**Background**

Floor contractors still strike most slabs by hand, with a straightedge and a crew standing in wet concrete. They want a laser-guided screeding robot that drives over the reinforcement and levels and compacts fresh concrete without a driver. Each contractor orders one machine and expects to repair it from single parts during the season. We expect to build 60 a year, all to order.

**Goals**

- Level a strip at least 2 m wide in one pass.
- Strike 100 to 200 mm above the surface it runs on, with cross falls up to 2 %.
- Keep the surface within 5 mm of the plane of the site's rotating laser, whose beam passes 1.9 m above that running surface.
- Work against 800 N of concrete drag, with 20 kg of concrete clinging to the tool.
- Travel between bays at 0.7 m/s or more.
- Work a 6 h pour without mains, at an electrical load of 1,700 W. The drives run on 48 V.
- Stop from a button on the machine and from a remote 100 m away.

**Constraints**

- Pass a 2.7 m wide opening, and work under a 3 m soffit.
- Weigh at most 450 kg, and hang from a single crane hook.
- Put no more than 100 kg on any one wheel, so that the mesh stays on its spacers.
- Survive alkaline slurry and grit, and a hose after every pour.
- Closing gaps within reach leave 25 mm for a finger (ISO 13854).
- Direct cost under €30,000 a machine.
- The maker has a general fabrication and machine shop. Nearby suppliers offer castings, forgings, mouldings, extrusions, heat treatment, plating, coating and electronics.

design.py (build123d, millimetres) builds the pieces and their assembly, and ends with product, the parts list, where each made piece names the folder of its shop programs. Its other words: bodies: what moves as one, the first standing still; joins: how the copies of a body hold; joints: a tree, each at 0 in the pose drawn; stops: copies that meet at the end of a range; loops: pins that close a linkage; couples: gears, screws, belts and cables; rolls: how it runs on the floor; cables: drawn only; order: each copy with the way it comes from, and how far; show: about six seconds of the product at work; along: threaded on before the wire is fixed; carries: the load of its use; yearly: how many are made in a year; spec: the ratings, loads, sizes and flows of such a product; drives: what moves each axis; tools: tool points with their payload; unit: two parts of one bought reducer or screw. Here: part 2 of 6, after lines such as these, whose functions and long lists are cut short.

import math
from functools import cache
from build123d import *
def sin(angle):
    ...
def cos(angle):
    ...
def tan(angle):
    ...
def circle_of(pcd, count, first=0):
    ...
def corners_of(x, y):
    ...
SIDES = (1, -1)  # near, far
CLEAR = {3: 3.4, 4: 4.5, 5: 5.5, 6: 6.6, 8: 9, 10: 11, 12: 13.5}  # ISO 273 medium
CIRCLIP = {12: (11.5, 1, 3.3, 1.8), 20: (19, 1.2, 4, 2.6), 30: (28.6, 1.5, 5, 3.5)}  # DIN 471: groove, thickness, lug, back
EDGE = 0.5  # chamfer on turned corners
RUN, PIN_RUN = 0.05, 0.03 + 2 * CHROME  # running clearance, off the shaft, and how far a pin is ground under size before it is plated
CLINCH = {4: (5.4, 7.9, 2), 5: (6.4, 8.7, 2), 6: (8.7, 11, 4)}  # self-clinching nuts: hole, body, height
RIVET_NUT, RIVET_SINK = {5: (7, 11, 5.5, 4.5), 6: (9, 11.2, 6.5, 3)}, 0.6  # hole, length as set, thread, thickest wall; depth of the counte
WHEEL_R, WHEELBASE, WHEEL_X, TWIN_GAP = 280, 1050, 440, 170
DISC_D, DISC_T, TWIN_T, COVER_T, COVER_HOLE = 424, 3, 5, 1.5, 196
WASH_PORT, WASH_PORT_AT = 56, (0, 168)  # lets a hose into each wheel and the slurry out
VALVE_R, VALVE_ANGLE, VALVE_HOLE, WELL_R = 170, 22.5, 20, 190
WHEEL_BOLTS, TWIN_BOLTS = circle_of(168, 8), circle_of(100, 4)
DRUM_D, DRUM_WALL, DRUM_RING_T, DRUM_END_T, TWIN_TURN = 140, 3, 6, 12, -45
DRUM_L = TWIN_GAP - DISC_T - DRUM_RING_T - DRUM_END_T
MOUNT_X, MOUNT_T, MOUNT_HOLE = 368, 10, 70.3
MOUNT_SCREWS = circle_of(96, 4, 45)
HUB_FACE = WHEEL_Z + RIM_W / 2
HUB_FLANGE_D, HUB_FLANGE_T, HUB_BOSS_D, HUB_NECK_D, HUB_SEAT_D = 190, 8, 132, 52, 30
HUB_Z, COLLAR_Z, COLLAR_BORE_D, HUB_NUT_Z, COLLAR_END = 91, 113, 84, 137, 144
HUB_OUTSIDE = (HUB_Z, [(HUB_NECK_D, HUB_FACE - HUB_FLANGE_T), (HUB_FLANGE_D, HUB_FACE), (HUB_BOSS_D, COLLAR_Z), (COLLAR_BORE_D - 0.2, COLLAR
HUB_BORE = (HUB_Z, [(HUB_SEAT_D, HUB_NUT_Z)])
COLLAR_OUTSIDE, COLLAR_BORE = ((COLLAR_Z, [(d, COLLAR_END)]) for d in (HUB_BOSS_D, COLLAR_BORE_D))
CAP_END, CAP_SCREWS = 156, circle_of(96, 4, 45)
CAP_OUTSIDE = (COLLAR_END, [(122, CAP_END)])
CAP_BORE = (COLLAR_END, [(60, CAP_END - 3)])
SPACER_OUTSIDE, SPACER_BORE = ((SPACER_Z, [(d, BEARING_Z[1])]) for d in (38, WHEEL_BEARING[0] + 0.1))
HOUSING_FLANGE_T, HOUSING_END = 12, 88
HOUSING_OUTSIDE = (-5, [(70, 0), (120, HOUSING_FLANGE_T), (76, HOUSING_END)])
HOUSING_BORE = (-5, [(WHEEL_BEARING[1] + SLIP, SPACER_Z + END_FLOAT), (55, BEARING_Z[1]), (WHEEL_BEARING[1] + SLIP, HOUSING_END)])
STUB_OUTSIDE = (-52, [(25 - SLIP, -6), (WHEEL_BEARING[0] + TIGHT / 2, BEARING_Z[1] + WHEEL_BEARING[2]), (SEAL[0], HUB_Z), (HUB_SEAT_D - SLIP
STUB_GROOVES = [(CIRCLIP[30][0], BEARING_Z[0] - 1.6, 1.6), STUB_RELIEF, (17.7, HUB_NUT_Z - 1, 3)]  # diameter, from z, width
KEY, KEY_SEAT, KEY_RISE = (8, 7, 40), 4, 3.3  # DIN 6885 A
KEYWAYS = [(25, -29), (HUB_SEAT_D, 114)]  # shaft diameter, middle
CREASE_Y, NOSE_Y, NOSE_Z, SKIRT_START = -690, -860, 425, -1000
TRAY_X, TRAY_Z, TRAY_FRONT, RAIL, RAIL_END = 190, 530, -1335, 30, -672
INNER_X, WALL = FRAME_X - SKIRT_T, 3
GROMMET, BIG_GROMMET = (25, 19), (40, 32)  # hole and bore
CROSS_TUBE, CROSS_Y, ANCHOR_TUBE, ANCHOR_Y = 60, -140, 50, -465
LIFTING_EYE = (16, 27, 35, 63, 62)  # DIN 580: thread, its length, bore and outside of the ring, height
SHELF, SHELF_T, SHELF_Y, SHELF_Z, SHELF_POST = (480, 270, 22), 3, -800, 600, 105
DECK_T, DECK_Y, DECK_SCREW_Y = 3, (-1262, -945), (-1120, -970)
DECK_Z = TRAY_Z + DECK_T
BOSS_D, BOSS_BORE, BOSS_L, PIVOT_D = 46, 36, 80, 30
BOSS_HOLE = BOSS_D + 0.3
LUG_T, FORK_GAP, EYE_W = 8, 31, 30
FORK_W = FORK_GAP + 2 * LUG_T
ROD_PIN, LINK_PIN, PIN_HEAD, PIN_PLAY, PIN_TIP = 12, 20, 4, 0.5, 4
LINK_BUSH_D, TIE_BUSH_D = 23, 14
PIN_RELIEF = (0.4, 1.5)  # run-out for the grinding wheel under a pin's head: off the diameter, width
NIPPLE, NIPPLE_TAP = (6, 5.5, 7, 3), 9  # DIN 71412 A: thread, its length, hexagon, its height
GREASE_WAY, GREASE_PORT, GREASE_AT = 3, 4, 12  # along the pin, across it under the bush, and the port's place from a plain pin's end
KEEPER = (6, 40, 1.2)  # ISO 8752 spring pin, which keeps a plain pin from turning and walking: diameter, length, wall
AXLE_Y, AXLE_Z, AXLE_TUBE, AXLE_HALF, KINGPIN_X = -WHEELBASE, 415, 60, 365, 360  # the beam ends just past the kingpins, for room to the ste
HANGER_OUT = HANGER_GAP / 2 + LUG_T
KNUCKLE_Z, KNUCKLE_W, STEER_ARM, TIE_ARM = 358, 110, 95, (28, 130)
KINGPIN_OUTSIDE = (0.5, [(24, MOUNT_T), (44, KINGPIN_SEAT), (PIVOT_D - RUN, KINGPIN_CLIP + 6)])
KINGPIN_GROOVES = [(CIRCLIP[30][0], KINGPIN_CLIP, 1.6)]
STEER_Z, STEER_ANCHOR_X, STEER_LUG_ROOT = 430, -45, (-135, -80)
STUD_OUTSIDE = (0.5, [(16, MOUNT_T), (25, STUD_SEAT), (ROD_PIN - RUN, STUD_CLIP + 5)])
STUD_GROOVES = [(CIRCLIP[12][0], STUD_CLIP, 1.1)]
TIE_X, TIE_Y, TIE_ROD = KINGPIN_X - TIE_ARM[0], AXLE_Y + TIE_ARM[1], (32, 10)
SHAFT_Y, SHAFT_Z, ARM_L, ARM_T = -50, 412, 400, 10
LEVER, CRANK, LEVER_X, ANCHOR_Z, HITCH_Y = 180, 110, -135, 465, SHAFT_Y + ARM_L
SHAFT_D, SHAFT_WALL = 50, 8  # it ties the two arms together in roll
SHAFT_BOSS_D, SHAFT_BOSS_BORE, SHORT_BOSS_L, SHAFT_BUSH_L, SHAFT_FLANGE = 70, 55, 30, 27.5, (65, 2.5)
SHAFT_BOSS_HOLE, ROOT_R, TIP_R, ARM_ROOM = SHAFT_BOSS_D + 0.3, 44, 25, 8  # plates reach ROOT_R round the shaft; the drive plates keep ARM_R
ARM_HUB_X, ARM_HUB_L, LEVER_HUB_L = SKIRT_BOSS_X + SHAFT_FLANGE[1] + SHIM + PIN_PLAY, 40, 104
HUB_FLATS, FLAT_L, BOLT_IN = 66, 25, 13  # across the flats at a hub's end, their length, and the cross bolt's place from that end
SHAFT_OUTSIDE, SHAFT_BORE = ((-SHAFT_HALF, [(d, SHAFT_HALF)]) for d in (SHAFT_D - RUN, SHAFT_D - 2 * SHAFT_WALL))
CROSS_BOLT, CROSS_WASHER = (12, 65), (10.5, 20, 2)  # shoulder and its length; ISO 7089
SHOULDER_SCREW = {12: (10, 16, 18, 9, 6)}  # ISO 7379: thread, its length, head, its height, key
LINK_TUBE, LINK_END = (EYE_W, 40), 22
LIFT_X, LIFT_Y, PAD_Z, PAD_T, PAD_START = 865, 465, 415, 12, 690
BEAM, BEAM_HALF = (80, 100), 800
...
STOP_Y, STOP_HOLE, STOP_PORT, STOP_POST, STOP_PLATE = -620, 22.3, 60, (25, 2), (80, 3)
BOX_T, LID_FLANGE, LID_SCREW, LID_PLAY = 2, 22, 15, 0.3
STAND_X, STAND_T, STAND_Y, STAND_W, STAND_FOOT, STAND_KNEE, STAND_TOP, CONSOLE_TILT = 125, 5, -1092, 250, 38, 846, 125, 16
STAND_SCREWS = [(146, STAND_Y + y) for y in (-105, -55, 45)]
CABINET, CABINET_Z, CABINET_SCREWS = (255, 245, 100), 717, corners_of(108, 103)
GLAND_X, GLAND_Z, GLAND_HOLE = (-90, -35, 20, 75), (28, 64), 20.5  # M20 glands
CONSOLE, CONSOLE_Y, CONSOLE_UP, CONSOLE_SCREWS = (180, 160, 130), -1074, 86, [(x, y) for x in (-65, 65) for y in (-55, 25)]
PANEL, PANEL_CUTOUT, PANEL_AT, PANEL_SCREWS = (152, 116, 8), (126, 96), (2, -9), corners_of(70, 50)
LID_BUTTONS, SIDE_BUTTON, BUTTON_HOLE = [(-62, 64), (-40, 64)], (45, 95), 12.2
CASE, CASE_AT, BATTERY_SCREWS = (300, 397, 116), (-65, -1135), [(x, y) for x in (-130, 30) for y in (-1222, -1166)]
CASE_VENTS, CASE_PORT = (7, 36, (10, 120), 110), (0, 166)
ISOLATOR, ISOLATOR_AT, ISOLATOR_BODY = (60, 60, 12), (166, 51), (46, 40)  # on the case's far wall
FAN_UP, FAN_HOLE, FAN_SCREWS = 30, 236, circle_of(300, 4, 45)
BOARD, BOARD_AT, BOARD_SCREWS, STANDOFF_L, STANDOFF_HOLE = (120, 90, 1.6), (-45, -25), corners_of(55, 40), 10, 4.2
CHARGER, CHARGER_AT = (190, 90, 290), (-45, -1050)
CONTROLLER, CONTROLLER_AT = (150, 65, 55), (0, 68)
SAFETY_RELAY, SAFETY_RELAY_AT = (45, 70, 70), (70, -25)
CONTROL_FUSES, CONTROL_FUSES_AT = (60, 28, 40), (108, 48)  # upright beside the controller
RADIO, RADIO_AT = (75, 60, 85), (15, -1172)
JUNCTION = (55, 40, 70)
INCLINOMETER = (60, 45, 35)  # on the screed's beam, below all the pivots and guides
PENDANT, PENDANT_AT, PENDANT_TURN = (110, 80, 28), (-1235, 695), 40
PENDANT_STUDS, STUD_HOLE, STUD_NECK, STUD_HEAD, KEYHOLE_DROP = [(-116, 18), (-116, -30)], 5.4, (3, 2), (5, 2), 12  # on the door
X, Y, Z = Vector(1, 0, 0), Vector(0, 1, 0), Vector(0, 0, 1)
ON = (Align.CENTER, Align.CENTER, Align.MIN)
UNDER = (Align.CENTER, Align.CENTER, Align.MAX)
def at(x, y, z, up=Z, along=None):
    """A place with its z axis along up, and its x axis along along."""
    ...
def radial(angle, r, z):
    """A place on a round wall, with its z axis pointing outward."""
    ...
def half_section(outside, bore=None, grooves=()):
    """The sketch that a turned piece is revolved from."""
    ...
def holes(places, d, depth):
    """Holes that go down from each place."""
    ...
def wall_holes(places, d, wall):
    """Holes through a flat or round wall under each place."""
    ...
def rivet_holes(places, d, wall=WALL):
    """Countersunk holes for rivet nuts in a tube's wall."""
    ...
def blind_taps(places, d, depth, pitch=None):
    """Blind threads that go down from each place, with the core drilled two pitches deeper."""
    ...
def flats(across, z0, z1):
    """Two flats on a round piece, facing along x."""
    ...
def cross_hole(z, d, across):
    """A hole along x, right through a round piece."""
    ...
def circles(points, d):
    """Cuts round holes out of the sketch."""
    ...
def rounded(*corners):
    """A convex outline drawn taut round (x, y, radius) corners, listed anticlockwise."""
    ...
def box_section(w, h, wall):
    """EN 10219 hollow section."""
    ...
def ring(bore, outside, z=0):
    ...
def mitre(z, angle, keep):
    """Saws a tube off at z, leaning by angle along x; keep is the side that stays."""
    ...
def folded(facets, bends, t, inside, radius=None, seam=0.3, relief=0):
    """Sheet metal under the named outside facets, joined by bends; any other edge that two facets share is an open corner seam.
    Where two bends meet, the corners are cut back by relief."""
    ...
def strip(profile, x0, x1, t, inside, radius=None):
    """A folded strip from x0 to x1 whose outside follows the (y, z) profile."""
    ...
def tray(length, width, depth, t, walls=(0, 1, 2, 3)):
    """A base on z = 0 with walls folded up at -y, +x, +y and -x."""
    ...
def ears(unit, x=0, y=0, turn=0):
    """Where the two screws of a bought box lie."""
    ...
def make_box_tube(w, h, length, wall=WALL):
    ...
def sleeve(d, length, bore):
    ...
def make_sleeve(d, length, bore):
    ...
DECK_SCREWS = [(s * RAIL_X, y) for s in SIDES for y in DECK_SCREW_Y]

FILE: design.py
def make_deck():
    with BuildPart() as deck:
        with BuildSketch():
            with Locations((0, sum(DECK_Y) / 2)):
                RectangleRounded(2 * TRAY_X - 6, DECK_Y[1] - DECK_Y[0], 6)
            circles(DECK_SCREWS + BATTERY_SCREWS, CLEAR[6])
            circles(STAND_SCREWS, CLINCH[6][0])
            circles(ears(CHARGER, *CHARGER_AT), CLINCH[5][0])
        extrude(amount=DECK_T)
    return deck.part


# Front axle and steering


def make_axle_beam():
    """Its ends are notched round the kingpins' bosses, so that their corners stay clear of the wheels at full lock."""
    with BuildPart() as beam:
        extrude(box_section(AXLE_TUBE, AXLE_TUBE, WALL), AXLE_HALF, both=True)
        holes([at(0, AXLE_TUBE / 2, s * KINGPIN_X, Y) for s in SIDES], BOSS_HOLE, AXLE_TUBE)
        holes([at(AXLE_TUBE / 2, 0, 0, X)], BOSS_HOLE, AXLE_TUBE)
    return beam.part


def make_steering_lug(lap):
    """lap: how far its root lies over the beam."""
    root = STEER_ARM - AXLE_TUBE / 2
    left, right = (x - STEER_ANCHOR_X for x in STEER_LUG_ROOT)
    with BuildPart() as lug:
        with BuildSketch():
            add(rounded((0, 0, 16), (right, root, 0), (left, root, 0)))
            if lap:
                with Locations((left, root)):
                    Rectangle(right - left, lap, align=Align.MIN)
            circles([(0, 0)], ROD_PIN)
        extrude(amount=LUG_T)
    return lug.part


def make_lower_steering_lug():
    return make_steering_lug(0)


def make_upper_steering_lug():
    return make_steering_lug(40)


def make_knuckle_plate():
    top = KNUCKLE_Z - WHEEL_R
    with BuildPart() as plate:
        with BuildSketch():
            add(rounded((0, 0, 65), (KNUCKLE_W / 2, top, 0), (-KNUCKLE_W / 2, top, 0)))
            circles([(0, 0)], MOUNT_HOLE)
            circles(MOUNT_SCREWS, CLEAR[8])
        extrude(amount=MOUNT_T)
    return plate.part


def make_steering_plate():
    tie = (-TIE_ARM[0], TIE_ARM[1])
    with BuildPart() as plate:
        with BuildSketch():
            add(rounded((0, -STEER_ARM, 20), (0, 0, 28), (10, KNUCKLE_W / 2, 10), (*tie, 16), (-10, -20, 24)))
            circles([(0, 0)], KINGPIN_OUTSIDE[1][0][0] + 0.3)
            circles([(0, -STEER_ARM)], STUD_OUTSIDE[1][0][0] + 0.3)
            circles([tie], ROD_PIN)
        extrude(amount=MOUNT_T)
    return plate.part


def make_kingpin():
    with BuildPart() as pin:
        revolve(half_section(KINGPIN_OUTSIDE, grooves=KINGPIN_GROOVES), Axis.Z)
    return pin.part


def make_steering_stud():
    with BuildPart() as stud:
        revolve(half_section(STUD_OUTSIDE, grooves=STUD_GROOVES), Axis.Z)
    return stud.part


def make_tie_rod():
    with BuildPart() as rod:
        with BuildSketch():
            SlotCenterToCenter(2 * TIE_X, TIE_ROD[0])
            circles([(s * TIE_X, 0) for s in SIDES], TIE_BUSH_D)
        extrude(amount=TIE_ROD[1])
    return rod.part


PINS = {  # diameter, grip
    "axle": (PIVOT_D, 2 * HANGER_OUT),
    "tie": (ROD_PIN, MOUNT_T + PIN_PLAY + TIE_ROD[1]),
    "actuator": (ROD_PIN, FORK_W),
    "link": (LINK_PIN, FORK_W),
}


def pin_outline(kind, stock=0):
    """A headed pin with a DIN 471 groove; the head bears on z = 0. All but the axle's are ground."""
    d, grip = PINS[kind]
    groove, t = CIRCLIP[d][:2]
    play, relief = (RUN, []) if kind == "axle" else (PIN_RUN, [(d - PIN_RELIEF[0], 0, PIN_RELIEF[1])])
    return (-PIN_HEAD, [(d + 8, 0), (d - play + 2 * stock, grip + PIN_PLAY + t + PIN_TIP)]), [*relief, (groove, grip + PIN_PLAY, t + 0.1)]


def make_pin(kind):
    outside, grooves = pin_outline(kind)
    with BuildPart() as pin:
        revolve(half_section(outside, grooves=grooves), Axis.Z)
    return pin.part


def make_link_pin():
    """Grease goes in at its head and out under the middle of the link's bush."""
    head = at(0, 0, -PIN_HEAD, -Z)
    with BuildPart() as pin:
        add(make_pin("link"))
        blind_taps([head], NIPPLE[0], NIPPLE_TAP)
        holes([head], GREASE_WAY, PIN_HEAD + FORK_W / 2)
        cross_hole(FORK_W / 2, GREASE_PORT, LINK_PIN)
    return pin.part


def plain_outline(length, stock=0):
    return 0, [(LINK_PIN - PIN_RUN + 2 * stock, length)]


def make_plain_pin(length, keeper, ends):
    """It has a grease nipple at its upper (1) or lower (-1) end, or at both."""
    with BuildPart() as pin:
        revolve(half_section(plain_outline(length)), Axis.Z)
        cross_hole(keeper, KEEPER[0], LINK_PIN)
        for s in ends:
            end = length * (s > 0)
            blind_taps([at(0, 0, end, Z * s)], NIPPLE[0], NIPPLE_TAP)
            cross_hole(end - s * GREASE_AT, GREASE_PORT, LINK_PIN)
    return pin.part


def make_hitch_pin():
    return make_plain_pin(HITCH_PIN_L, HITCH_KEEPER, [-1])


def make_roll_pin():
    return make_plain_pin(ROLL_PIN_L, ROLL_PIN_L / 2, SIDES)


# Hubs and wheels


def make_bearing_housing():
    with BuildPart() as housing:
        revolve(half_section(HOUSING_OUTSIDE, HOUSING_BORE), Axis.Z)
        holes([at(x, y, HOUSING_FLANGE_T) for x, y in MOUNT_SCREWS], CLEAR[8], HOUSING_FLANGE_T)
    return housing.part


def make_stub_shaft():
    with BuildPart() as shaft:
        revolve(half_section(STUB_OUTSIDE, grooves=STUB_GROOVES), Axis.Z)
        for d, z in KEYWAYS:
            with BuildSketch(Plane((0, d / 2 - KEY_SEAT, z), x_dir=Z, z_dir=Y)):
                SlotOverall(KEY[2], KEY[0])
            extrude(amount=KEY[1], mode=Mode.SUBTRACT)
    return shaft.part


def make_bearing_spacer():
    with BuildPart() as spacer:
        revolve(half_section(SPACER_OUTSIDE, SPACER_BORE), Axis.Z)
    return spacer.part


HUB_KEYWAY = HUB_SEAT_D / 2 + KEY_RISE


def make_hub():
    with BuildPart() as hub:
        revolve(half_section(HUB_OUTSIDE, HUB_BORE), Axis.Z)
        with Locations((HUB_KEYWAY / 2, 0, HUB_Z)):
            Box(HUB_KEYWAY, KEY[0], HUB_NUT_Z - HUB_Z, align=ON, mode=Mode.SUBTRACT)
        holes([at(x, y, HUB_FACE) for x, y in WHEEL_BOLTS], 8, HUB_FLANGE_T)
        blind_taps([at(x, y, COLLAR_Z) for x, y in CAP_SCREWS], 5, 9)
    return hub.part


def make_hub_collar():
    with BuildPart() as collar:
        revolve(half_section(COLLAR_OUTSIDE, COLLAR_BORE), Axis.Z)
        holes([at(x, y, COLLAR_END) for x, y in CAP_SCREWS], CLEAR[5], COLLAR_END - COLLAR_Z)
    return collar.part


def make_hub_cap():
    with BuildPart() as cap:
        revolve(half_section(CAP_OUTSIDE, CAP_BORE), Axis.Z)
        holes([at(x, y, CAP_END) for x, y in CAP_SCREWS], CLEAR[5], CAP_END - COLLAR_END)
    return cap.part


def make_disc(bore, bolts, bolt, t):
    with BuildPart() as disc:
        with BuildSketch():
            add(ring(bore, DISC_D))
            circles(bolts, CLEAR[bolt])
            circles(circle_of(2 * VALVE_R, 1, VALVE_ANGLE), VALVE_HOLE)
        extrude(amount=t)
    return disc.part


def make_wheel_disc():
    return make_disc(HUB_BOSS_D + 0.4, WHEEL_BOLTS, 8, DISC_T)


def make_twin_disc():
    return make_disc(0, TWIN_BOLTS, 12, TWIN_T)


def make_wheel_cover():
    with BuildPart() as cover:
        extrude(ring(COVER_HOLE, DISC_D), COVER_T)
        holes([at(*WASH_PORT_AT, COVER_T)], WASH_PORT, COVER_T)
    return cover.part


def make_round_tube(d, wall, length):
    with BuildPart() as tube:
        extrude(ring(d - 2 * wall, d), length)
    return tube.part


def make_drum_tube():
    return make_round_tube(DRUM_D, DRUM_WALL, DRUM_L)


def make_drum_ring():
    with BuildPart() as flange:
        with BuildSketch():
            add(ring(HUB_BOSS_D + 0.4, HUB_FLANGE_D + 2))
            circles(WHEEL_BOLTS, CLEAR[8])
        extrude(amount=DRUM_RING_T)
    return flange.part


def make_drum_end():
    with BuildPart() as end:
        with BuildSketch():
            add(ring(60, DRUM_D + 8))
            circles(TWIN_BOLTS, 12)
        extrude(amount=DRUM_END_T)
    return end.part


# Raise and pitch linkage

SHAFT_BOLT_X = [s * (ARM_HUB_X + ARM_HUB_L - BOLT_IN) for s in SIDES] + [LEVER_X + s * (LEVER_HUB_L / 2 - BOLT_IN) for s in SIDES]


def make_lift_shaft():
    with BuildPart() as shaft:
        revolve(half_section(SHAFT_OUTSIDE, SHAFT_BORE), Axis.Z)
        holes([at(SHAFT_D / 2, 0, x, X) for x in SHAFT_BOLT_X], CROSS_BOLT[0], SHAFT_D)
    return shaft.part


def make_pinned_hub(length, ends):
    """It has flats and a cross bolt at its upper (1) or lower (-1) end, or at both."""
    with BuildPart() as hub:
        revolve(half_section(*sleeve(SHAFT_BOSS_D, length, SHAFT_D)), Axis.Z)
        for s in ends:
            end = length * (s > 0)
            flats(HUB_FLATS, *sorted((end, end - s * FLAT_L)))
            holes([at(HUB_FLATS / 2, 0, end - s * BOLT_IN, X)], CROSS_BOLT[0], HUB_FLATS)
    return hub.part


def make_arm_hub():
    return make_pinned_hub(ARM_HUB_L, [1])


def make_lever_hub():
    return make_pinned_hub(LEVER_HUB_L, SIDES)


def make_rocker_boss():
    return make_sleeve(SHAFT_BOSS_D, BOSS_L, SHAFT_BOSS_BORE)


def make_lift_arm():
    with BuildPart() as arm:
        with BuildSketch():
            add(rounded((0, 0, ROOT_R), (ARM_L, 0, TIP_R)))
            circles([(0, 0)], SHAFT_BOSS_HOLE)
            circles([(ARM_L, 0)], LINK_BUSH_D)
        extrude(amount=ARM_T)
    return arm.part


def make_lever_plate():
    with BuildPart() as plate:
        with BuildSketch():
            add(rounded((0, 0, ROOT_R), (0, LEVER, 18)))
            circles([(0, 0)], SHAFT_BOSS_HOLE)
            circles([(0, LEVER)], ROD_PIN)
        extrude(amount=LUG_T)
    return plate.part


def make_rocker_plate():
    with BuildPart() as plate:
        with BuildSketch():
            add(rounded((0, 0, ROOT_R), (0, LEVER, 18)))
            add(rounded((0, 0, ROOT_R), (0, -CRANK, 22)))
            circles([(0, 0)], SHAFT_BOSS_HOLE)
            circles([(0, LEVER)], ROD_PIN)
            circles([(0, -CRANK)], LINK_PIN)
        extrude(amount=LUG_T)
    return plate.part


def make_pitch_link():
    with BuildPart() as link:
        extrude(box_section(*LINK_TUBE, WALL), ARM_L + 2 * LINK_END)
        holes([at(EYE_W / 2, 0, LINK_END + z, X) for z in (0, ARM_L)], LINK_BUSH_D, EYE_W)
    return link.part


# Carrier


def make_carrier_beam():
    w, h = BEAM
    with BuildPart() as beam:
        extrude(box_section(w, h, WALL), BEAM_HALF, both=True)
        holes([at(w / 2, BEAM_HOLE_Z - h / 2, s * x, X) for s in SIDES for x in BEAM_HOLE_X], BEAM_HOLE, w)
        rivet_holes([at(y, h / 2, x, Y) for x, y in ears(JUNCTION)], 5)
    return beam.part


def make_carrier_pad():
    inner, edge = PAD_START - LIFT_X, BEAM[0] / 2 + 6
    with BuildPart() as pad:
        with BuildSketch():
            add(rounded((0, 0, 64), (40, JUNCTION_Y + 12, 10), (-40, JUNCTION_Y + 12, 10), (inner, edge, 0), (inner, -edge, 0)))
            circles([(0, 0)], FOOT_OUTSIDE[1][0][0] + 0.4)
            circles(FOOT_SCREWS, 8)
            circles(ears(JUNCTION, 0, JUNCTION_Y), 5)
        extrude(amount=PAD_T)
    return pad.part


def make_upright():
    low, high = UPRIGHT_Z
    with BuildPart() as post:
        extrude(box_section(UPRIGHT, UPRIGHT, WALL), high - low + UPRIGHT)
        mitre(high - low, -UPRIGHT_MITRE, Keep.BOTTOM)
        holes([at(0, UPRIGHT / 2, SHAFT_Z - low, Y)], HITCH_SLEEVE[0] + 0.3, UPRIGHT)
        wall_holes([at(-UPRIGHT / 2, 0, z - low, -X) for z in UPRIGHT_HOLES], LASHING_HOLE, WALL)
    return post.part


def make_upright_cap():
    with BuildPart() as cap:
        with BuildSketch():
            RectangleRounded(UPRIGHT - 2, round(UPRIGHT / cos(UPRIGHT_MITRE)) - 2, WALL)
        extrude(amount=WALL)
    return cap.part


def make_hitch_sleeve():
    """Its outer end lies on z = 0."""
    with BuildPart() as tube:
        add(make_sleeve(*HITCH_SLEEVE, LINK_PIN))
        cross_hole(HITCH_SLEEVE_X - HITCH_PIN_X + HITCH_KEEPER, KEEPER[0], HITCH_SLEEVE[0])
    return tube.part


def make_upright_stub():
    return make_box_tube(ANCHOR_TUBE, ANCHOR_TUBE, BEAM_FRONT - HITCH_Y - UPRIGHT / 2)


def make_pitch_horn():
    """It keeps a finger's width from the raised blade."""
    front, under, top = BEAM_FRONT - HITCH_Y, PAD_Z - SHAFT_Z + CRANK, BEAM_TOP - 8 - SHAFT_Z + CRANK
    with BuildPart() as horn:
        with BuildSketch():
            Polygon((-24, 0), (24, 0), (26, under - 24), (front + 60, under - 16), (front + 60, under), (front, under), (front, top), (front - 20, top), (-34, under), align=None)
            Circle(24)
            circles([(0, 0)], LINK_PIN)
        extrude(amount=LUG_T)
    return horn.part


# Lifts


COLUMN_HOLES = [*COLUMN_SCREWS, SENSOR_ANGLE]


def make_column_foot():
    with BuildPart() as foot:
        revolve(half_section(FOOT_OUTSIDE, FOOT_BORE), Axis.Z)
        with PolarLocations(FOOT_FLATS, 4):
            Box(FOOT_FLATS, FOOT_FLATS, FOOT_T, align=ON, mode=Mode.SUBTRACT)
        holes([at(x, y, FOOT_T) for x, y in FOOT_SCREWS], CLEAR[8], FOOT_T)
        wall_holes([radial(SENSOR_ANGLE, FOOT_D / 2, SENSOR_SCREW_Z)], 4, 5)
    return foot.part


def make_column_tube():
    with BuildPart() as tube:
        revolve(half_section(COLUMN_OUTSIDE, COLUMN_BORE), Axis.Z)
        wall_holes([radial(a, COLUMN_D / 2, COLUMN_SCREW_Z) for a in COLUMN_HOLES], CLEAR[4], 3)
    return tube.part


LEAD_FACE = at(LEAD_FLAT[0], 0, LEAD_Z, X)


def make_drive_housing():
    with BuildPart() as housing:
        revolve(half_section(DRIVE_OUTSIDE, DRIVE_BORE, DRIVE_GROOVES + DRIVE_SEAMS), Axis.Z)
        wall_holes([radial(a, SEAL_MOUTH / 2, COLUMN_SCREW_Z) for a in COLUMN_HOLES], 4, 8)
        wall_holes([radial(a, HEAD_D / 2, LID_SCREW_Z) for a in LID_SCREWS], CLEAR[5], 6)
        with Locations(LEAD_FACE):
            Box(HEAD_D, LEAD_FLAT[1], HEAD_D, align=ON, mode=Mode.SUBTRACT)
        wall_holes([LEAD_FACE], LEAD_HOLE, 6)
        wall_holes([LEAD_FACE * Pos(x, y) for x, y in LEAD_SCREWS], 4, 6)
    return housing.part


def make_lead_gasket():
    with BuildPart() as gasket:
        with BuildSketch():
            RectangleRounded(*LEAD_GASKET[:2], 4)
            circles([(0, 0)], LEAD_HOLE)
            circles(LEAD_SCREWS, CLEAR[4])
        extrude(amount=LEAD_GASKET[2])
    return gasket.part


def make_column_lid():
    with BuildPart() as lid:
        revolve(half_section(LID_OUTSIDE, LID_BORE, LID_GROOVES), Axis.Z)
        blind_taps([at(x, y, LID_Z, -Z) for x, y in BRAKE_SCREWS], 3, 10)
        blind_taps([radial(a, SEAL_MOUTH / 2, LID_SCREW_Z) for a in LID_SCREWS], 5, 12)
        blind_taps([at(x, y, LID_TOP) for x, y in LAMP_SCREWS], 5, 11)
    return lid.part


def make_top_tube():
    return make_round_tube(*TOP_TUBE, TOP_TUBE_Z[1] - TOP_TUBE_Z[0])


def make_spindle():
    with BuildPart() as spindle:
        revolve(half_section(SPINDLE_OUTSIDE, SPINDLE_BORE, SPINDLE_GROOVES), Axis.Z)
        flats(BRAKE_FLATS - 0.1, BRAKE_Z, SPINDLE_TOP)
        blind_taps([at(x, y, SPINDLE_OUTSIDE[0], -Z) for x, y in NUT_SCREWS], 5, 8)
    return spindle.part


def make_spindle_spacer():
    with BuildPart() as spacer:
        revolve(half_section(LIFT_SPACER_OUTSIDE, LIFT_SPACER_BORE), Axis.Z)
    return spacer.part


def make_clamp_ring():
    return make_sleeve(*CLAMP_RING)


def make_push_rod():
    """The ball screw's torque passes the pin and the eye's bolt into the screed, which the other rod keeps from turning."""
    with BuildPart() as rod:
        revolve(half_section(ROD_OUTSIDE), Axis.Z)
        blind_taps([at(0, 0, SCREW_Z)], 12, SCREW_TAIL + 2, 1)  # M12 x 1 end of the ball screw
        cross_hole(SLIDER_PIN_Z, SLIDER_PIN[0], LIFT_ROD)
        cross_hole(ROD_Z - ROD_SOCKET / 2, CLEAR[10], LIFT_ROD)
    return rod.part

def make_slider():
    with BuildPart() as slider:
        revolve(half_section(SLIDER_OUTSIDE, SLIDER_BORE), Axis.Z)
        holes([at(x, y, SLIDER_Z + SLIDER_T) for x, y in SLIDER_VENTS], SLIDER_VENT, SLIDER_T)
        holes([at(COLUMN_BORE_D / 2, 0, SLIDER_PIN_Z, X)], SLIDER_PIN[0] + 0.1, COLUMN_BORE_D)
        wall_holes([radial(SENSOR_ANGLE, COLUMN_BORE_D / 2, SLIDER_MAGNET_Z)], SLIDER_MAGNET[0] + 0.1, 8)
    return slider.part


EYE_TOP = PAD_Z + ROD_Z - ROLL_Z
EYE_BOLT_Z = EYE_TOP - ROD_SOCKET / 2


def make_rod_eye():
    """It is slit down to the pin, and its bolt draws it shut on the rod."""
    w, h, length = EYE_BLOCK
    with BuildPart() as eye:
        with Locations((0, 0, EYE_TOP)):
            Box(w, length, h, align=UNDER)
        holes([at(0, length / 2, 0, Y)], LINK_PIN, length)
        holes([at(0, 0, EYE_TOP)], LIFT_ROD, ROD_SOCKET)
        cross_hole(EYE_BOLT_Z, CLEAR[10], w)
        cross_hole(0, KEEPER[0], w)
        Box(EYE_SLIT, length, EYE_TOP, align=ON, mode=Mode.SUBTRACT)
    return eye.part


def lamp_seat(side):
    """On the bracket's flange, where a lamp sits, with z the way it shines."""
    return at(0, side * (LAMP_ARM + LAMP_STUD * cos(LAMP_ANGLE)), LAMP_STUD * sin(LAMP_ANGLE), Vector(0, side * sin(LAMP_ANGLE), -cos(LAMP_ANGLE)))


def make_lamp_bracket():
    width, t = LAMP_BRACKET
    y, z = LAMP_ARM + LAMP_FLANGE * cos(LAMP_ANGLE), LAMP_FLANGE * sin(LAMP_ANGLE)
    with BuildPart() as bracket:
        add(strip([(-y, z), (-LAMP_ARM, 0), (LAMP_ARM, 0), (y, z)], -width / 2, width / 2, t, (0, z)))
        holes([at(0, 0, t)], TOP_TUBE[0] + 2, t)
        Box(width, LAMP_DRAIN, t, align=(Align.MAX, Align.CENTER, Align.MIN), mode=Mode.SUBTRACT)  # lets water run off from round the tube
        holes([at(x, y, t) for x, y in LAMP_SCREWS], CLEAR[5], t)
        holes([lamp_seat(s) for s in SIDES], CLEAR[6], t)
    return bracket.part


# Screed; y is measured from the lift line

BLADE_BOLTS = [s * x for s in SIDES for x in BLADE_BOLT_X]
END_BOLTS = [(s * x, side * END_BOLT_Y) for s in SIDES for x in END_BOLT_X for side in SIDES]
BEAM_BOLTS = END_BOLTS + [(s * (LIFT_X + side * SHOE_BOLT), 0) for s in SIDES for side in SIDES]
BRACKET_BOLTS = [(s * MOUNT_AT_X, side * END_BOLT_Y) for s in SIDES for side in SIDES]
TOP_BOLTS = BEAM_BOLTS + BRACKET_BOLTS


def make_screed_beam():
    w, h = SCREED_TUBE
    with BuildPart() as beam:
        extrude(box_section(w, h, SCREED_WALL), SCREED_HALF, both=True)
        holes([at(w / 2, 0, x, X) for x in BLADE_BOLTS], SLEEVE_HOLE, w)
        holes([at(y, h / 2, x, Y) for x, y in TOP_BOLTS], SLEEVE_HOLE, h)
        rivet_holes([at(y, h / 2, x, Y) for x, y in ears(INCLINOMETER)], 5, SCREED_WALL)
    return beam.part


def make_blade_sleeve():
    return make_round_tube(*SLEEVE, SCREED_TUBE[0])


def make_beam_sleeve():
    return make_round_tube(*SLEEVE, SCREED_TUBE[1])


def make_blade(crest_x=FRONT_CREST_X):
    low = SCREED_TOP - GRADE_Z
    half = [(SCREED_HALF, 0), (SCREED_HALF, low), (crest_x[1], low), (crest_x[0], BLADE_CREST)]
    with BuildPart() as blade:
        with BuildSketch():
            Polygon(*half, *[(-x, y) for x, y in half[::-1]], align=None)
            with Locations(*[(x, SCREED_Z - GRADE_Z) for x in BLADE_BOLTS]):
                SlotOverall(BLADE_SLOT, CLEAR[8], rotation=90, mode=Mode.SUBTRACT)  # takes up wear
        extrude(amount=SCREED_T)
    return blade.part


def make_back_blade():
    """Its crest ends between the mount brackets."""
    return make_blade(BACK_CREST_X)


def make_shoe(slotted, stock=0):
    """stock is left on each side of the slots, for the mill."""
    length, width, height = SHOE
    with BuildPart() as shoe:
        add(tray(*SHOE, SCREED_T, walls=(0, 2)))
        with Locations(*corners_of((SHOE_CHEEK + length) / 2, (SHOE_TONGUE + width) / 2)):
            Box(length, width, height, align=ON, mode=Mode.SUBTRACT)  # leaves a tongue for the bolt at each end
        holes([at(s * SHOE_BOLT, 0, SCREED_T) for s in SIDES], CLEAR[8], SCREED_T)
        with BuildSketch(Plane.XZ):
            if slotted:
                with Locations((sum(SLOT_ENDS) / 2, ROLL_Z - SCREED_TOP)):
                    SlotCenterToCenter(SLOT_ENDS[1] - SLOT_ENDS[0], SHOE_BUSH[0] - 2 * stock)
            else:
                with Locations((0, ROLL_Z - SCREED_TOP)):
                    Circle(SHOE_BUSH[0] / 2)
        extrude(amount=width, both=True, mode=Mode.SUBTRACT)
    return shoe.part


def make_slide_block():
    """Its flange bears on z = 0, and its flats face along x."""
    with BuildPart() as block:
        revolve(half_section(BLOCK_OUTSIDE, BLOCK_BORE), Axis.Z)
        flats(SHOE_BUSH[0] - RUN, 0, SHOE_BUSH[1])
    return block.part


def make_fixed_shoe():
    return make_shoe(False)


def make_floating_shoe():
    return make_shoe(True)


def make_end_plate():
    """y runs outward from the beam's end; the bend stands clear of it."""
    w, h = SCREED_TUBE
    out = END_T + END_BEND
    with BuildPart() as plate:
        add(strip([(END_PLATE_X - SCREED_HALF, END_T), (out, END_T), (out, -h)], -w / 2, w / 2, END_T, (-50, -h), END_BEND))
        holes([at(s * END_BOLT_Y, x - SCREED_HALF, END_T) for s in SIDES for x in END_BOLT_X], CLEAR[8], END_T)
    return plate.part


CLAMP_SCREWS = [(s * CLAMP_SCREW, z) for z in CLAMP_Z for s in SIDES]


def make_mast_post():
    w, h, t = MAST_POST
    with BuildPart() as post:
        with BuildSketch():
            add(rounded((-w / 2, 0, 0), (w / 2, 0, 0), (w / 2 - 10, h - 10, 10), (10 - w / 2, h - 10, 10)))
            circles(CLAMP_SCREWS, CLEAR[6])
        extrude(amount=t)
    return post.part


def make_mast_clamp():
    w, length, t = CLAMP
    with BuildPart() as clamp:
        with BuildSketch():
            with Locations((0, -CLAMP_BACK)):
                Rectangle(w, length, align=(Align.CENTER, Align.MIN))
            Circle(CLAMP_BORE / 2, mode=Mode.SUBTRACT)
            Rectangle(SLIT, length, align=(Align.CENTER, Align.MIN), mode=Mode.SUBTRACT)
        extrude(amount=t / 2, both=True)
        holes([at(w / 2, PINCH_Y, 0, X)], CLEAR[6], w / 2)
        holes([at(-w / 2, PINCH_Y, 0, -X)], 6, w / 2)
        blind_taps([at(s * CLAMP_SCREW, -CLAMP_BACK, 0, -Y) for s in SIDES], 6, 12)
    return clamp.part


def make_mast():
    return make_round_tube(*MAST, MAST_TOP - SCREED_TOP - END_T)


def make_mount_bracket():
    """It stands on edge on the beam and steps down through the upstand; x runs back from the lift line, and y up from the beam."""
    t, height = MOUNT_BRACKET
    front, neck, tail, seat = -END_BOLT_Y - 15, SCREED_BACK + 4 - LIFT_Y, MOUNT_Y[1] + MOUNT[0] / 2 - LIFT_Y, MOUNT_Z - SCREED_TOP
    with BuildPart() as bracket:
        with BuildSketch():
            Polygon((front, 0), (neck, 0), (neck, seat - height + 10), (neck + 10, seat - height), (tail, seat - height), (tail, seat), (neck + 44, seat), (neck + 14, height), (front, height), align=None)
        extrude(amount=t / 2, both=True)
        holes([at(s * END_BOLT_Y, height, 0, Y) for s in SIDES], CLEAR[8], height)
        holes([at(y - LIFT_Y, seat, 0, Y) for y in MOUNT_Y], 8, height)
    return bracket.part


MOUNTS = [(s * MOUNT_AT_X, y) for s in SIDES for y in MOUNT_Y]
WEBS = [s * x for s in SIDES for x in WEB_X]


def make_vibrating_plate():
    half = SCREED_HALF
    facets = {
        "sole": [(-half, 0, 0), (half, 0, 0), (half, PLATE_W, 0), (-half, PLATE_W, 0)],
        "upstand": [(-half, 0, 0), (half, 0, 0), (half, 0, UPSTAND_END), (UPSTAND_FLAT, 0, UPSTAND_MID), (-UPSTAND_FLAT, 0, UPSTAND_MID), (-half, 0, UPSTAND_END)],
        "lip": [(-half, PLATE_W, 0), (half, PLATE_W, 0), (half, PLATE_W, PLATE_LIP), (-half, PLATE_W, PLATE_LIP)],
    }
    sill, lintel = PLATE_TOP + 2, SCREED_TOP + MOUNT_BRACKET[1] + MOUNT_PLAY - GRADE_Z
    with BuildPart() as plate:
        add(folded(facets, [("sole", "upstand"), ("sole", "lip")], SCREED_T, (0, PLATE_W / 2, PLATE_LIP), radius=PLATE_BEND))
        with BuildSketch(Plane.XZ):
            with Locations(*[(s * MOUNT_AT_X, (sill + lintel) / 2) for s in SIDES]):
                RectangleRounded(MOUNT_BRACKET[0] + 2 * MOUNT_PLAY, lintel - sill, 8)  # a window for each bracket
        extrude(amount=-SCREED_T, mode=Mode.SUBTRACT)
    return plate.part


def make_plate_web():
    """It stands on the sole, from the upstand to the lip."""
    height = PLATE_TOP - PLATE_COVER_T - SCREED_T
    with BuildPart() as web:
        with BuildSketch():
            add(rounded((PLATE_BEND, PLATE_BEND, PLATE_BEND), (PLATE_INSIDE - PLATE_BEND, PLATE_BEND, PLATE_BEND), (PLATE_INSIDE, height, 0), (0, height, 0)))
            with Locations(*[(x, height) for x in WEB_TABS]):
                Rectangle(WEB_TAB, 2 * PLATE_COVER_T)
        extrude(amount=SCREED_T / 2, both=True)
    return web.part


def make_plate_cover():
    with BuildPart() as cover:
        with BuildSketch():
            Rectangle(2 * SCREED_HALF, PLATE_INSIDE, align=(Align.CENTER, Align.MIN))
            with Locations(*[(x, y) for x in WEBS for y in WEB_TABS]):
                Rectangle(SCREED_T + 0.4, WEB_TAB + 0.4, mode=Mode.SUBTRACT)
        extrude(amount=PLATE_COVER_T)
    return cover.part


def make_plate_rib():
    length, height = RIB
    with BuildPart() as rib:
        with BuildSketch():
            Polygon((0, 0), (length, 0), (length, 6), (20, height), (0, height), align=None)
        extrude(amount=SCREED_T / 2, both=True)
    return rib.part


def make_channel(width, height, t, radius, places):
    """It stands on the plate's cover, from the upstand to the lip, with its top on z = 0 and M8 holes at the places."""
    with BuildPart() as channel:
        with Locations(at(0, PLATE_INSIDE / 2, 0, -Z, Y)):
            add(strip([(-width / 2, height), (-width / 2, 0), (width / 2, 0), (width / 2, height)], -PLATE_INSIDE / 2, PLATE_INSIDE / 2, t, (0, height), radius))
        holes([at(x, y - PLATE_Y - SCREED_T, 0) for x, y in places], CLEAR[8], t)
    return channel.part


def make_saddle():
    """Its legs stand over the two inner webs, close beside the vibrator's foot."""
    return make_channel(*SADDLE, 8, [(x, VIBRATOR_Y + y) for x, y in VIBRATOR_BOLTS])


def make_plate_bridge():
    return make_channel(BRIDGE_W, BRIDGE_TOP - COVER_Z, SCREED_T, PLATE_BEND, [(0, y) for y in MOUNT_Y])


def make_nut_bar():
    """It slides under the saddle from behind and takes two of the vibrator's bolts."""
    with BuildPart() as bar:
        Box(*NUT_BAR, align=UNDER)
        holes([at(0, y, 0) for x, y in VIBRATOR_BOLTS if x > 0], 8, NUT_BAR[2])
    return bar.part


# Hood


def hood_facets():
    """The outside of the near half, and the top and back across both halves."""
    rise, top_x = HOOD_TOP - SHOULDER_Z, HOOD_X - HOOD_INSET

    def cheek(y, z):
        return (HOOD_X - (CREASE_Y - y) * tan(TAPER), y, z)

    def both(*points):
        return [*points, *[(-x, y, z) for x, y, z in points[::-1]]]

    heel_y = SHOULDER_Y + (SHOULDER_Z - HOOD_Z) / tan(SLOPE)
    low, high, brow = cheek(CREASE_Y, HOOD_Z), cheek(CREASE_Y, SHOULDER_Z), cheek(HOOD_FRONT, SHOULDER_Z)
    shoulder, heel = (HOOD_X, SHOULDER_Y, SHOULDER_Z), (HOOD_X, heel_y, HOOD_Z)
    top_front = (brow[0] - HOOD_INSET / cos(TAPER), HOOD_FRONT, HOOD_TOP)
    top_crease, ridge = (top_x, CREASE_Y + HOOD_INSET * tan(TAPER / 2), HOOD_TOP), (top_x, RIDGE_Y, HOOD_TOP)
    tail = (top_x, HOOD_TAIL, HOOD_TOP - (HOOD_TAIL - RIDGE_Y) * tan(SLOPE))
    tail_foot = (HOOD_X - HOOD_INSET * (HOOD_TAIL - heel_y) * sin(SLOPE) / rise, HOOD_TAIL, HOOD_Z)
    window = [(HOOD_FRONT, WINDOW_Z[0]), (WINDOW_Y, WINDOW_Z[0]), (WINDOW_Y, WINDOW_Z[1]), (HOOD_FRONT, WINDOW_Z[1])]
    return {
        "side": [low, heel, shoulder, high],
        "cheek": [low, *[cheek(y, z) for y, z in (*CHIN, *window)], brow, high],
        "shoulder": [high, shoulder, ridge, top_crease],
        "brow": [brow, high, top_crease, top_front],
        "flank": [shoulder, heel, tail_foot, tail, ridge],
        "top": both(top_front, top_crease, ridge),
        "back": both(ridge, tail),
    }


HOOD_INSIDE = (0, SHOULDER_Y, HOOD_Z)
VENT_SEAT = at(0, RIDGE_Y + VENT_AT * cos(SLOPE), HOOD_TOP - VENT_AT * sin(SLOPE), Vector(0, sin(SLOPE), cos(SLOPE)))


@cache
def make_hood_side_near():
    with BuildPart() as side:
        add(folded(hood_facets(), [("side", "cheek"), ("side", "shoulder"), ("side", "flank"), ("cheek", "brow")], HOOD_T, HOOD_INSIDE, seam=HOOD_SEAM, relief=HOOD_RELIEF))
        holes([at(HOOD_X, y, z, X) for y, z in HOOD_SCREWS], CLEAR[6], HOOD_T)
    return side.part


def make_hood_side_far():
    with BuildPart() as side:
        add(mirror(make_hood_side_near(), Plane.YZ, mode=Mode.PRIVATE))
    return side.part


def make_hood_top():
    facets = hood_facets()
    facets |= {"far " + name: [(-x, y, z) for x, y, z in facets[name]] for name in ("shoulder", "brow", "flank")}
    with BuildPart() as top:
        add(folded(facets, [("top", "back")], HOOD_T, HOOD_INSIDE, seam=HOOD_SEAM))
        with BuildSketch(Plane(VENT_SEAT)):
            RectangleRounded(VENT[0] - 56, VENT[1] - 56, 15)
            with Locations((0, (HOOD_TAIL - RIDGE_Y) / cos(SLOPE) - VENT_AT)):
                RectangleRounded(LINK_NOTCH[0], 2 * LINK_NOTCH[1], 15)  # it keeps a finger's width from the raised link and horns
        extrude(amount=-HOOD_T, mode=Mode.SUBTRACT)
        holes([VENT_SEAT * Pos(x, y) for x, y in VENT_SCREWS], CLEAR[6], HOOD_T)
        holes([at(0, STOP_Y, HOOD_TOP)], STOP_PORT, HOOD_T)
        with BuildSketch(Plane.XY.offset(HOOD_TOP)):
            with Locations((FILLER[0], HOOD_FRONT)):
                RectangleRounded(FUEL_NOTCH[0], 2 * (SHELF_Y + FILLER[1] + FUEL_NOTCH[1] - HOOD_FRONT), 40)  # a can or funnel reaches the filler from above
        extrude(amount=-HOOD_T, mode=Mode.SUBTRACT)
    return top.part


def make_hood_rest():
    """An angle whose lower leg reaches across the gap and lies in the skirt's notch."""
    leg, t, length = REST
    with BuildPart() as rest:
        with BuildSketch():
            Polygon((0, 0), (leg, 0), (leg, t), (t, t), (t, leg), (0, leg), align=None)
        extrude(amount=length / 2, both=True)
    return rest.part


def make_vent():
    count, pitch, row = VENT_SLOTS
    width, length = VENT_SLOT
    reach = (row + length) / 2
    short = reach - VENT_PORT[1] / 2 - VENT_WEB
    with BuildPart() as vent:
        with BuildSketch():
            RectangleRounded(*VENT, 10)
            RectangleRounded(*VENT_PORT, 20, mode=Mode.SUBTRACT)
            for x in ((k - (count - 1) / 2) * pitch for k in range(count)):
                slot = short if abs(x) < VENT_PORT[0] / 2 else length
                with Locations(*[(x, s * (reach - slot / 2)) for s in SIDES]):
                    SlotOverall(slot, width, rotation=90, mode=Mode.SUBTRACT)
            circles(VENT_SCREWS, CLEAR[6])
        extrude(amount=HOOD_T)
    return vent.part


# Enclosures: the back lies on z = 0, and y is up. Corner seams of the cabinet and the console are filled with a sealer that isn't drawn

CABINET_SEAT = at(STAND_X, STAND_Y, CABINET_Z, X)
CONSOLE_SEAT = at(STAND_X - CONSOLE_UP * sin(CONSOLE_TILT), CONSOLE_Y, STAND_KNEE + CONSOLE_UP * cos(CONSOLE_TILT), Vector(cos(CONSOLE_TILT), 0, sin(CONSOLE_TILT)))
CASE_SEAT = at(*CASE_AT, DECK_Z + CASE[1] / 2, -Y)
CASE_TOP = DECK_Z + CASE[1]
CABINET_UNIT_SCREWS = ears(CONTROLLER, *CONTROLLER_AT) + ears(SAFETY_RELAY, *SAFETY_RELAY_AT) + ears(CONTROL_FUSES, *CONTROL_FUSES_AT, 90)
STANDOFFS = [(BOARD_AT[0] + x, BOARD_AT[1] + y) for x, y in BOARD_SCREWS]
GLAND_SEATS = [at(x, -CABINET[1] / 2, z, -Y) for z in GLAND_Z for x in GLAND_X]
PENDANT_SEAT = at(STAND_X + CABINET[2] + 2 * BOX_T, *PENDANT_AT, X) * Rot(0, 0, PENDANT_TURN)
CONSOLE_GLAND_SEAT = at(CONSOLE[0] / 2, -50, 85, X)
SIDE_BUTTON_SEAT = at(-CONSOLE[0] / 2, *SIDE_BUTTON, -X)


def lid_seat(box):
    """The lid's face; its bends stand clear of the box's rim."""
    return Pos(0, 0, box[2] + 2 * BOX_T)


DOOR_SEAT = CABINET_SEAT * lid_seat(CABINET)


def lid_screws(box, out=0):
    """Two screws in each side wall."""
    return [at(s * (box[0] / 2 + out), y * (box[1] / 2 - 25), box[2] + 2 * BOX_T - LID_SCREW, X * s) for s in SIDES for y in SIDES]


def lid_shell(box, walls=(0, 1, 2, 3)):
    """Its wall 0 lies over the top of the box, and wall 2 under it."""
    grow = BOX_T + LID_PLAY
    over, under = grow * (0 in walls), grow * (2 in walls)
    with BuildPart() as lid:
        with Locations(lid_seat(box) * Pos(0, (over - under) / 2) * Rot(180, 0, 0)):
            add(tray(box[0] + 2 * grow, box[1] + over + under, LID_FLANGE, BOX_T, walls))
    return lid.part


def side_screwed_lid(box, walls=(0, 1, 2, 3)):
    with BuildPart() as lid:
        add(lid_shell(box, walls))
        holes(lid_screws(box, BOX_T + LID_PLAY), CLEAR[4], BOX_T)
    return lid.part


def make_stand():
    back, foot = STAND_X, (STAND_X + STAND_FOOT, DECK_Z + STAND_T)
    profile = [foot, (back, foot[1]), (back, STAND_KNEE), (back - STAND_TOP * sin(CONSOLE_TILT), STAND_KNEE + STAND_TOP * cos(CONSOLE_TILT))]
    y0, y1 = STAND_Y - STAND_W / 2, STAND_Y + STAND_W / 2
    facets = {k: [(a[0], y0, a[1]), (a[0], y1, a[1]), (b[0], y1, b[1]), (b[0], y0, b[1])] for k, (a, b) in enumerate(zip(profile, profile[1:]))}
    with BuildPart() as stand:
        add(folded(facets, [(0, 1), (1, 2)], STAND_T, (0, STAND_Y, 0)))
        holes([at(x, y, foot[1]) for x, y in STAND_SCREWS], CLEAR[6], STAND_T)
        holes([CABINET_SEAT * Pos(x, y) for x, y in CABINET_SCREWS + CABINET_UNIT_SCREWS], 5, STAND_T)
        holes([CONSOLE_SEAT * Pos(x, y) for x, y in CONSOLE_SCREWS], 5, STAND_T)
    return stand.part


def make_cabinet():
    with BuildPart() as box:
        add(tray(*CABINET, BOX_T))
        holes(GLAND_SEATS, GLAND_HOLE, BOX_T)
        holes([at(x, y, BOX_T) for x, y in CABINET_SCREWS + CABINET_UNIT_SCREWS], CLEAR[5], BOX_T)
        holes([at(x, y, BOX_T) for x, y in STANDOFFS], STANDOFF_HOLE, BOX_T)
    return box.part


def make_cabinet_door():
    """Four screws in its face draw it down on pillars, as the generator stands close beside it."""
    with BuildPart() as door:
        add(lid_shell(CABINET))
        holes([lid_seat(CABINET) * Pos(x, y) for x, y in CABINET_SCREWS], CLEAR[5], BOX_T)
        holes([lid_seat(CABINET) * Pos(x, y) for x, y in PENDANT_STUDS], STUD_HOLE, BOX_T)
    return door.part


def make_console():
    with BuildPart() as box:
        add(tray(*CONSOLE, BOX_T))
        holes(lid_screws(CONSOLE), CLINCH[4][0], BOX_T)
        holes([CONSOLE_GLAND_SEAT], GLAND_HOLE, BOX_T)
        holes([SIDE_BUTTON_SEAT], BUTTON_HOLE, BOX_T)
        holes([at(x, y, BOX_T) for x, y in CONSOLE_SCREWS], CLEAR[5], BOX_T)
    return box.part


PANEL_SEAT = lid_seat(CONSOLE) * Pos(*PANEL_AT)


def make_console_lid():
    with BuildPart() as lid:
        add(side_screwed_lid(CONSOLE))
        with BuildSketch(Plane(PANEL_SEAT)):
            RectangleRounded(*PANEL_CUTOUT, 3)
        extrude(amount=-BOX_T, mode=Mode.SUBTRACT)
        holes([PANEL_SEAT * Pos(x, y) for x, y in PANEL_SCREWS], CLEAR[4], BOX_T)
        holes([lid_seat(CONSOLE) * Pos(x, y) for x, y in LID_BUTTONS], BUTTON_HOLE, BOX_T)
    return lid.part


ISOLATOR_SEAT = at(-CASE[0] / 2, *ISOLATOR_AT, -X, Z)


def make_battery_case():
    count, pitch, slot, height = CASE_VENTS
    inward = CASE_SEAT.inverse()
    with BuildPart() as case:
        add(tray(*CASE, BOX_T))
        holes(lid_screws(CASE), CLINCH[4][0], BOX_T)
        holes([inward * at(x, y, DECK_Z, -Z) for x, y in BATTERY_SCREWS], CLEAR[6], BOX_T)
        holes([inward * at(x, y, CASE_TOP) for x, y in ears(RADIO, *RADIO_AT)], CLEAR[5], BOX_T)
        holes([ISOLATOR_SEAT], ISOLATOR_BODY[0] + 1, BOX_T)
        holes([ISOLATOR_SEAT * Pos(x, y) for x, y in ears(ISOLATOR)], CLEAR[5], BOX_T)
        with BuildSketch():
            with Locations((0, -height)), GridLocations(pitch, 0, count, 1):
                SlotOverall(slot[1], slot[0], rotation=90)
            with Locations(CASE_PORT):
                Circle(BIG_GROMMET[0] / 2)
        extrude(amount=BOX_T, mode=Mode.SUBTRACT)
    return case.part


FAN_SEAT = lid_seat(CASE) * Pos(0, FAN_UP)


def make_battery_cover():
    with BuildPart() as cover:
        add(side_screwed_lid(CASE, walls=(0, 1, 3)))
        holes([FAN_SEAT], FAN_HOLE, BOX_T)
        holes([FAN_SEAT * Pos(x, y) for x, y in FAN_SCREWS], CLEAR[5], BOX_T)
    return cover.part


def make_interface_board():
    with BuildPart() as board:
        with BuildSketch():
            Rectangle(*BOARD[:2])
            circles(BOARD_SCREWS, 3.2)
        extrude(amount=BOARD[2])
    return board.part


# Standard parts

HEX = {6: (10, 4), 8: (13, 5.3), 10: (16, 6.4), 12: (18, 7.5)}  # ISO 4017: across flats, head
SOCKET = {3: (5.5, 2.5), 4: (7, 3), 5: (8.5, 4), 6: (10, 5), 8: (13, 6)}  # ISO 4762: head, key
BUTTON = {4: (7.6, 2.2, 2.5), 5: (9.5, 2.75, 3), 6: (10.5, 3.3, 4)}  # ISO 7380: head, height, key
LOCK_NUT = {5: (8, 4.7, 6.2), 6: (10, 5.2, 7), 8: (13, 6.8, 9.2), 10: (16, 8.4, 11.4)}  # ISO 7040: across flats, hexagon, whole height


def hexagon(across, z=0):
    with BuildSketch(Plane.XY.offset(z)) as section:
        RegularPolygon(across / 2, 6, major_radius=False)
    return section.sketch


def make_bolt(d, length):
    with BuildPart() as bolt:
        extrude(hexagon(HEX[d][0]), HEX[d][1])
        Cylinder(d / 2, length, align=UNDER)
    return bolt.part


def make_cap_screw(d, length):
    head, key = SOCKET[d]
    with BuildPart() as screw:
        Cylinder(head / 2, d, align=ON)
        Cylinder(d / 2, length, align=UNDER)
        extrude(hexagon(key, d), -0.55 * d, mode=Mode.SUBTRACT)
    return screw.part


def make_shoulder_screw(d, length):
    thread_d, thread_l, head, height, key = SHOULDER_SCREW[d]
    with BuildPart() as screw:
        Cylinder(head / 2, height, align=ON)
        Cylinder((d - 0.03) / 2, length, align=UNDER)
        Cylinder(thread_d / 2, length + thread_l, align=UNDER)
        extrude(hexagon(key, height), -4, mode=Mode.SUBTRACT)
    return screw.part


def make_dowel(d, length):
    with BuildPart() as dowel:
        Cylinder(d / 2, length, align=ON)
        chamfer(dowel.edges().filter_by(GeomType.CIRCLE), EDGE)
    return dowel.part


def make_spring_pin():
    d, length, wall = KEEPER
    with BuildPart() as pin:
        Cylinder(d / 2, length)
        chamfer(pin.edges().filter_by(GeomType.CIRCLE), EDGE)
        Cylinder(d / 2 - wall, length, mode=Mode.SUBTRACT)
        with Locations((0, -d / 2)):
            Box(0.7, d, length, mode=Mode.SUBTRACT)
    return pin.part


def make_grease_nipple():
    d, length, across, height = NIPPLE
    with BuildPart() as nipple:
        with BuildSketch(Plane.XZ):
            Polygon((0, -length), (d / 2, -length), (d / 2, height), (2.5, 4.5), (2.5, 6), (3.25, 7), (3.25, 8), (1.6, 10.5), (0, 10.5), align=None)
        revolve(axis=Axis.Z)
        extrude(hexagon(across), height)
    return nipple.part


def make_lifting_eye():
    d, length, bore, outside, height = LIFTING_EYE
    with BuildPart() as eye:
        Cylinder(d / 2, length, align=UNDER)
        Cylinder(bore / 2, 8, align=ON)
        with Locations(at(0, 0, height - outside / 2, Y)):
            Torus((outside + bore) / 4, (outside - bore) / 4)
    return eye.part


def make_hood_pad():
    with BuildPart() as pad:
        extrude(ring(*HOOD_PAD), HOOD_GAP)
        chamfer(pad.edges().group_by(Axis.Z)[-1].sort_by(SortBy.RADIUS)[-1], 2)
    return pad.part


PILLAR = (8, 8, 12)  # across flats, stud, tapped depth


def make_door_pillar():
    across, stud, depth = PILLAR
    with BuildPart() as pillar:
        extrude(hexagon(across), CABINET[2])
        Cylinder(2.5, stud, align=UNDER)
        holes([at(0, 0, CABINET[2])], 5, depth)
    return pillar.part


def make_keyhole_stud():
    with BuildPart() as stud:
        Cylinder(STUD_HOLE / 2, BOX_T, align=UNDER)
        Cylinder(STUD_NECK[0] / 2, STUD_NECK[1], align=ON)
        extrude(ring(0, STUD_HEAD[0], STUD_NECK[1]), STUD_HEAD[1])
    return stud.part


def make_button_screw(d, length):
    head, height, key = BUTTON[d]
    with BuildPart() as screw:
        with BuildSketch(Plane.XZ):
            Polygon((0, -length), (d / 2, -length), (d / 2, 0), (head / 2, 0), (head / 2, 0.15 * height), (0.4 * head, 0.65 * height), (0.25 * head, height), (0, height), align=None)
        revolve(axis=Axis.Z)
        extrude(hexagon(key, height), -0.6 * height, mode=Mode.SUBTRACT)
    return screw.part


def make_nut(d, across, height, collar=0):
    with BuildPart() as nut:
        extrude(hexagon(across), height)
        if collar:
            Cylinder(0.46 * across, collar, align=ON)
        Cylinder(d / 2, max(height, collar), align=ON, mode=Mode.SUBTRACT)
    return nut.part


def make_lock_nut(d):
    return make_nut(d, *LOCK_NUT[d])


def make_slotted_nut(d, outside, height):
    with BuildPart() as nut:
        extrude(ring(d, outside), height)
        with PolarLocations(outside / 2, 4):
            Box(4, 4, height, align=ON, mode=Mode.SUBTRACT)
    return nut.part


def make_clinch_nut(d):
    hole, body, height = CLINCH[d]
    with BuildPart() as nut:
        extrude(ring(d, body), height)
        extrude(ring(d, hole), -0.9)
    return nut.part


def make_rivet_nut(d):
    """The collar that folds behind the wall is left off."""
    hole, length, threaded, _ = RIVET_NUT[d]
    with BuildPart() as nut:
        Cylinder(hole / 2, length, align=UNDER)
        Cone(hole / 2, hole / 2 + RIVET_SINK, RIVET_SINK, align=UNDER)
        holes([Pos()], d, length)
        holes([Pos()], 1.15 * d, length - threaded)
    return nut.part
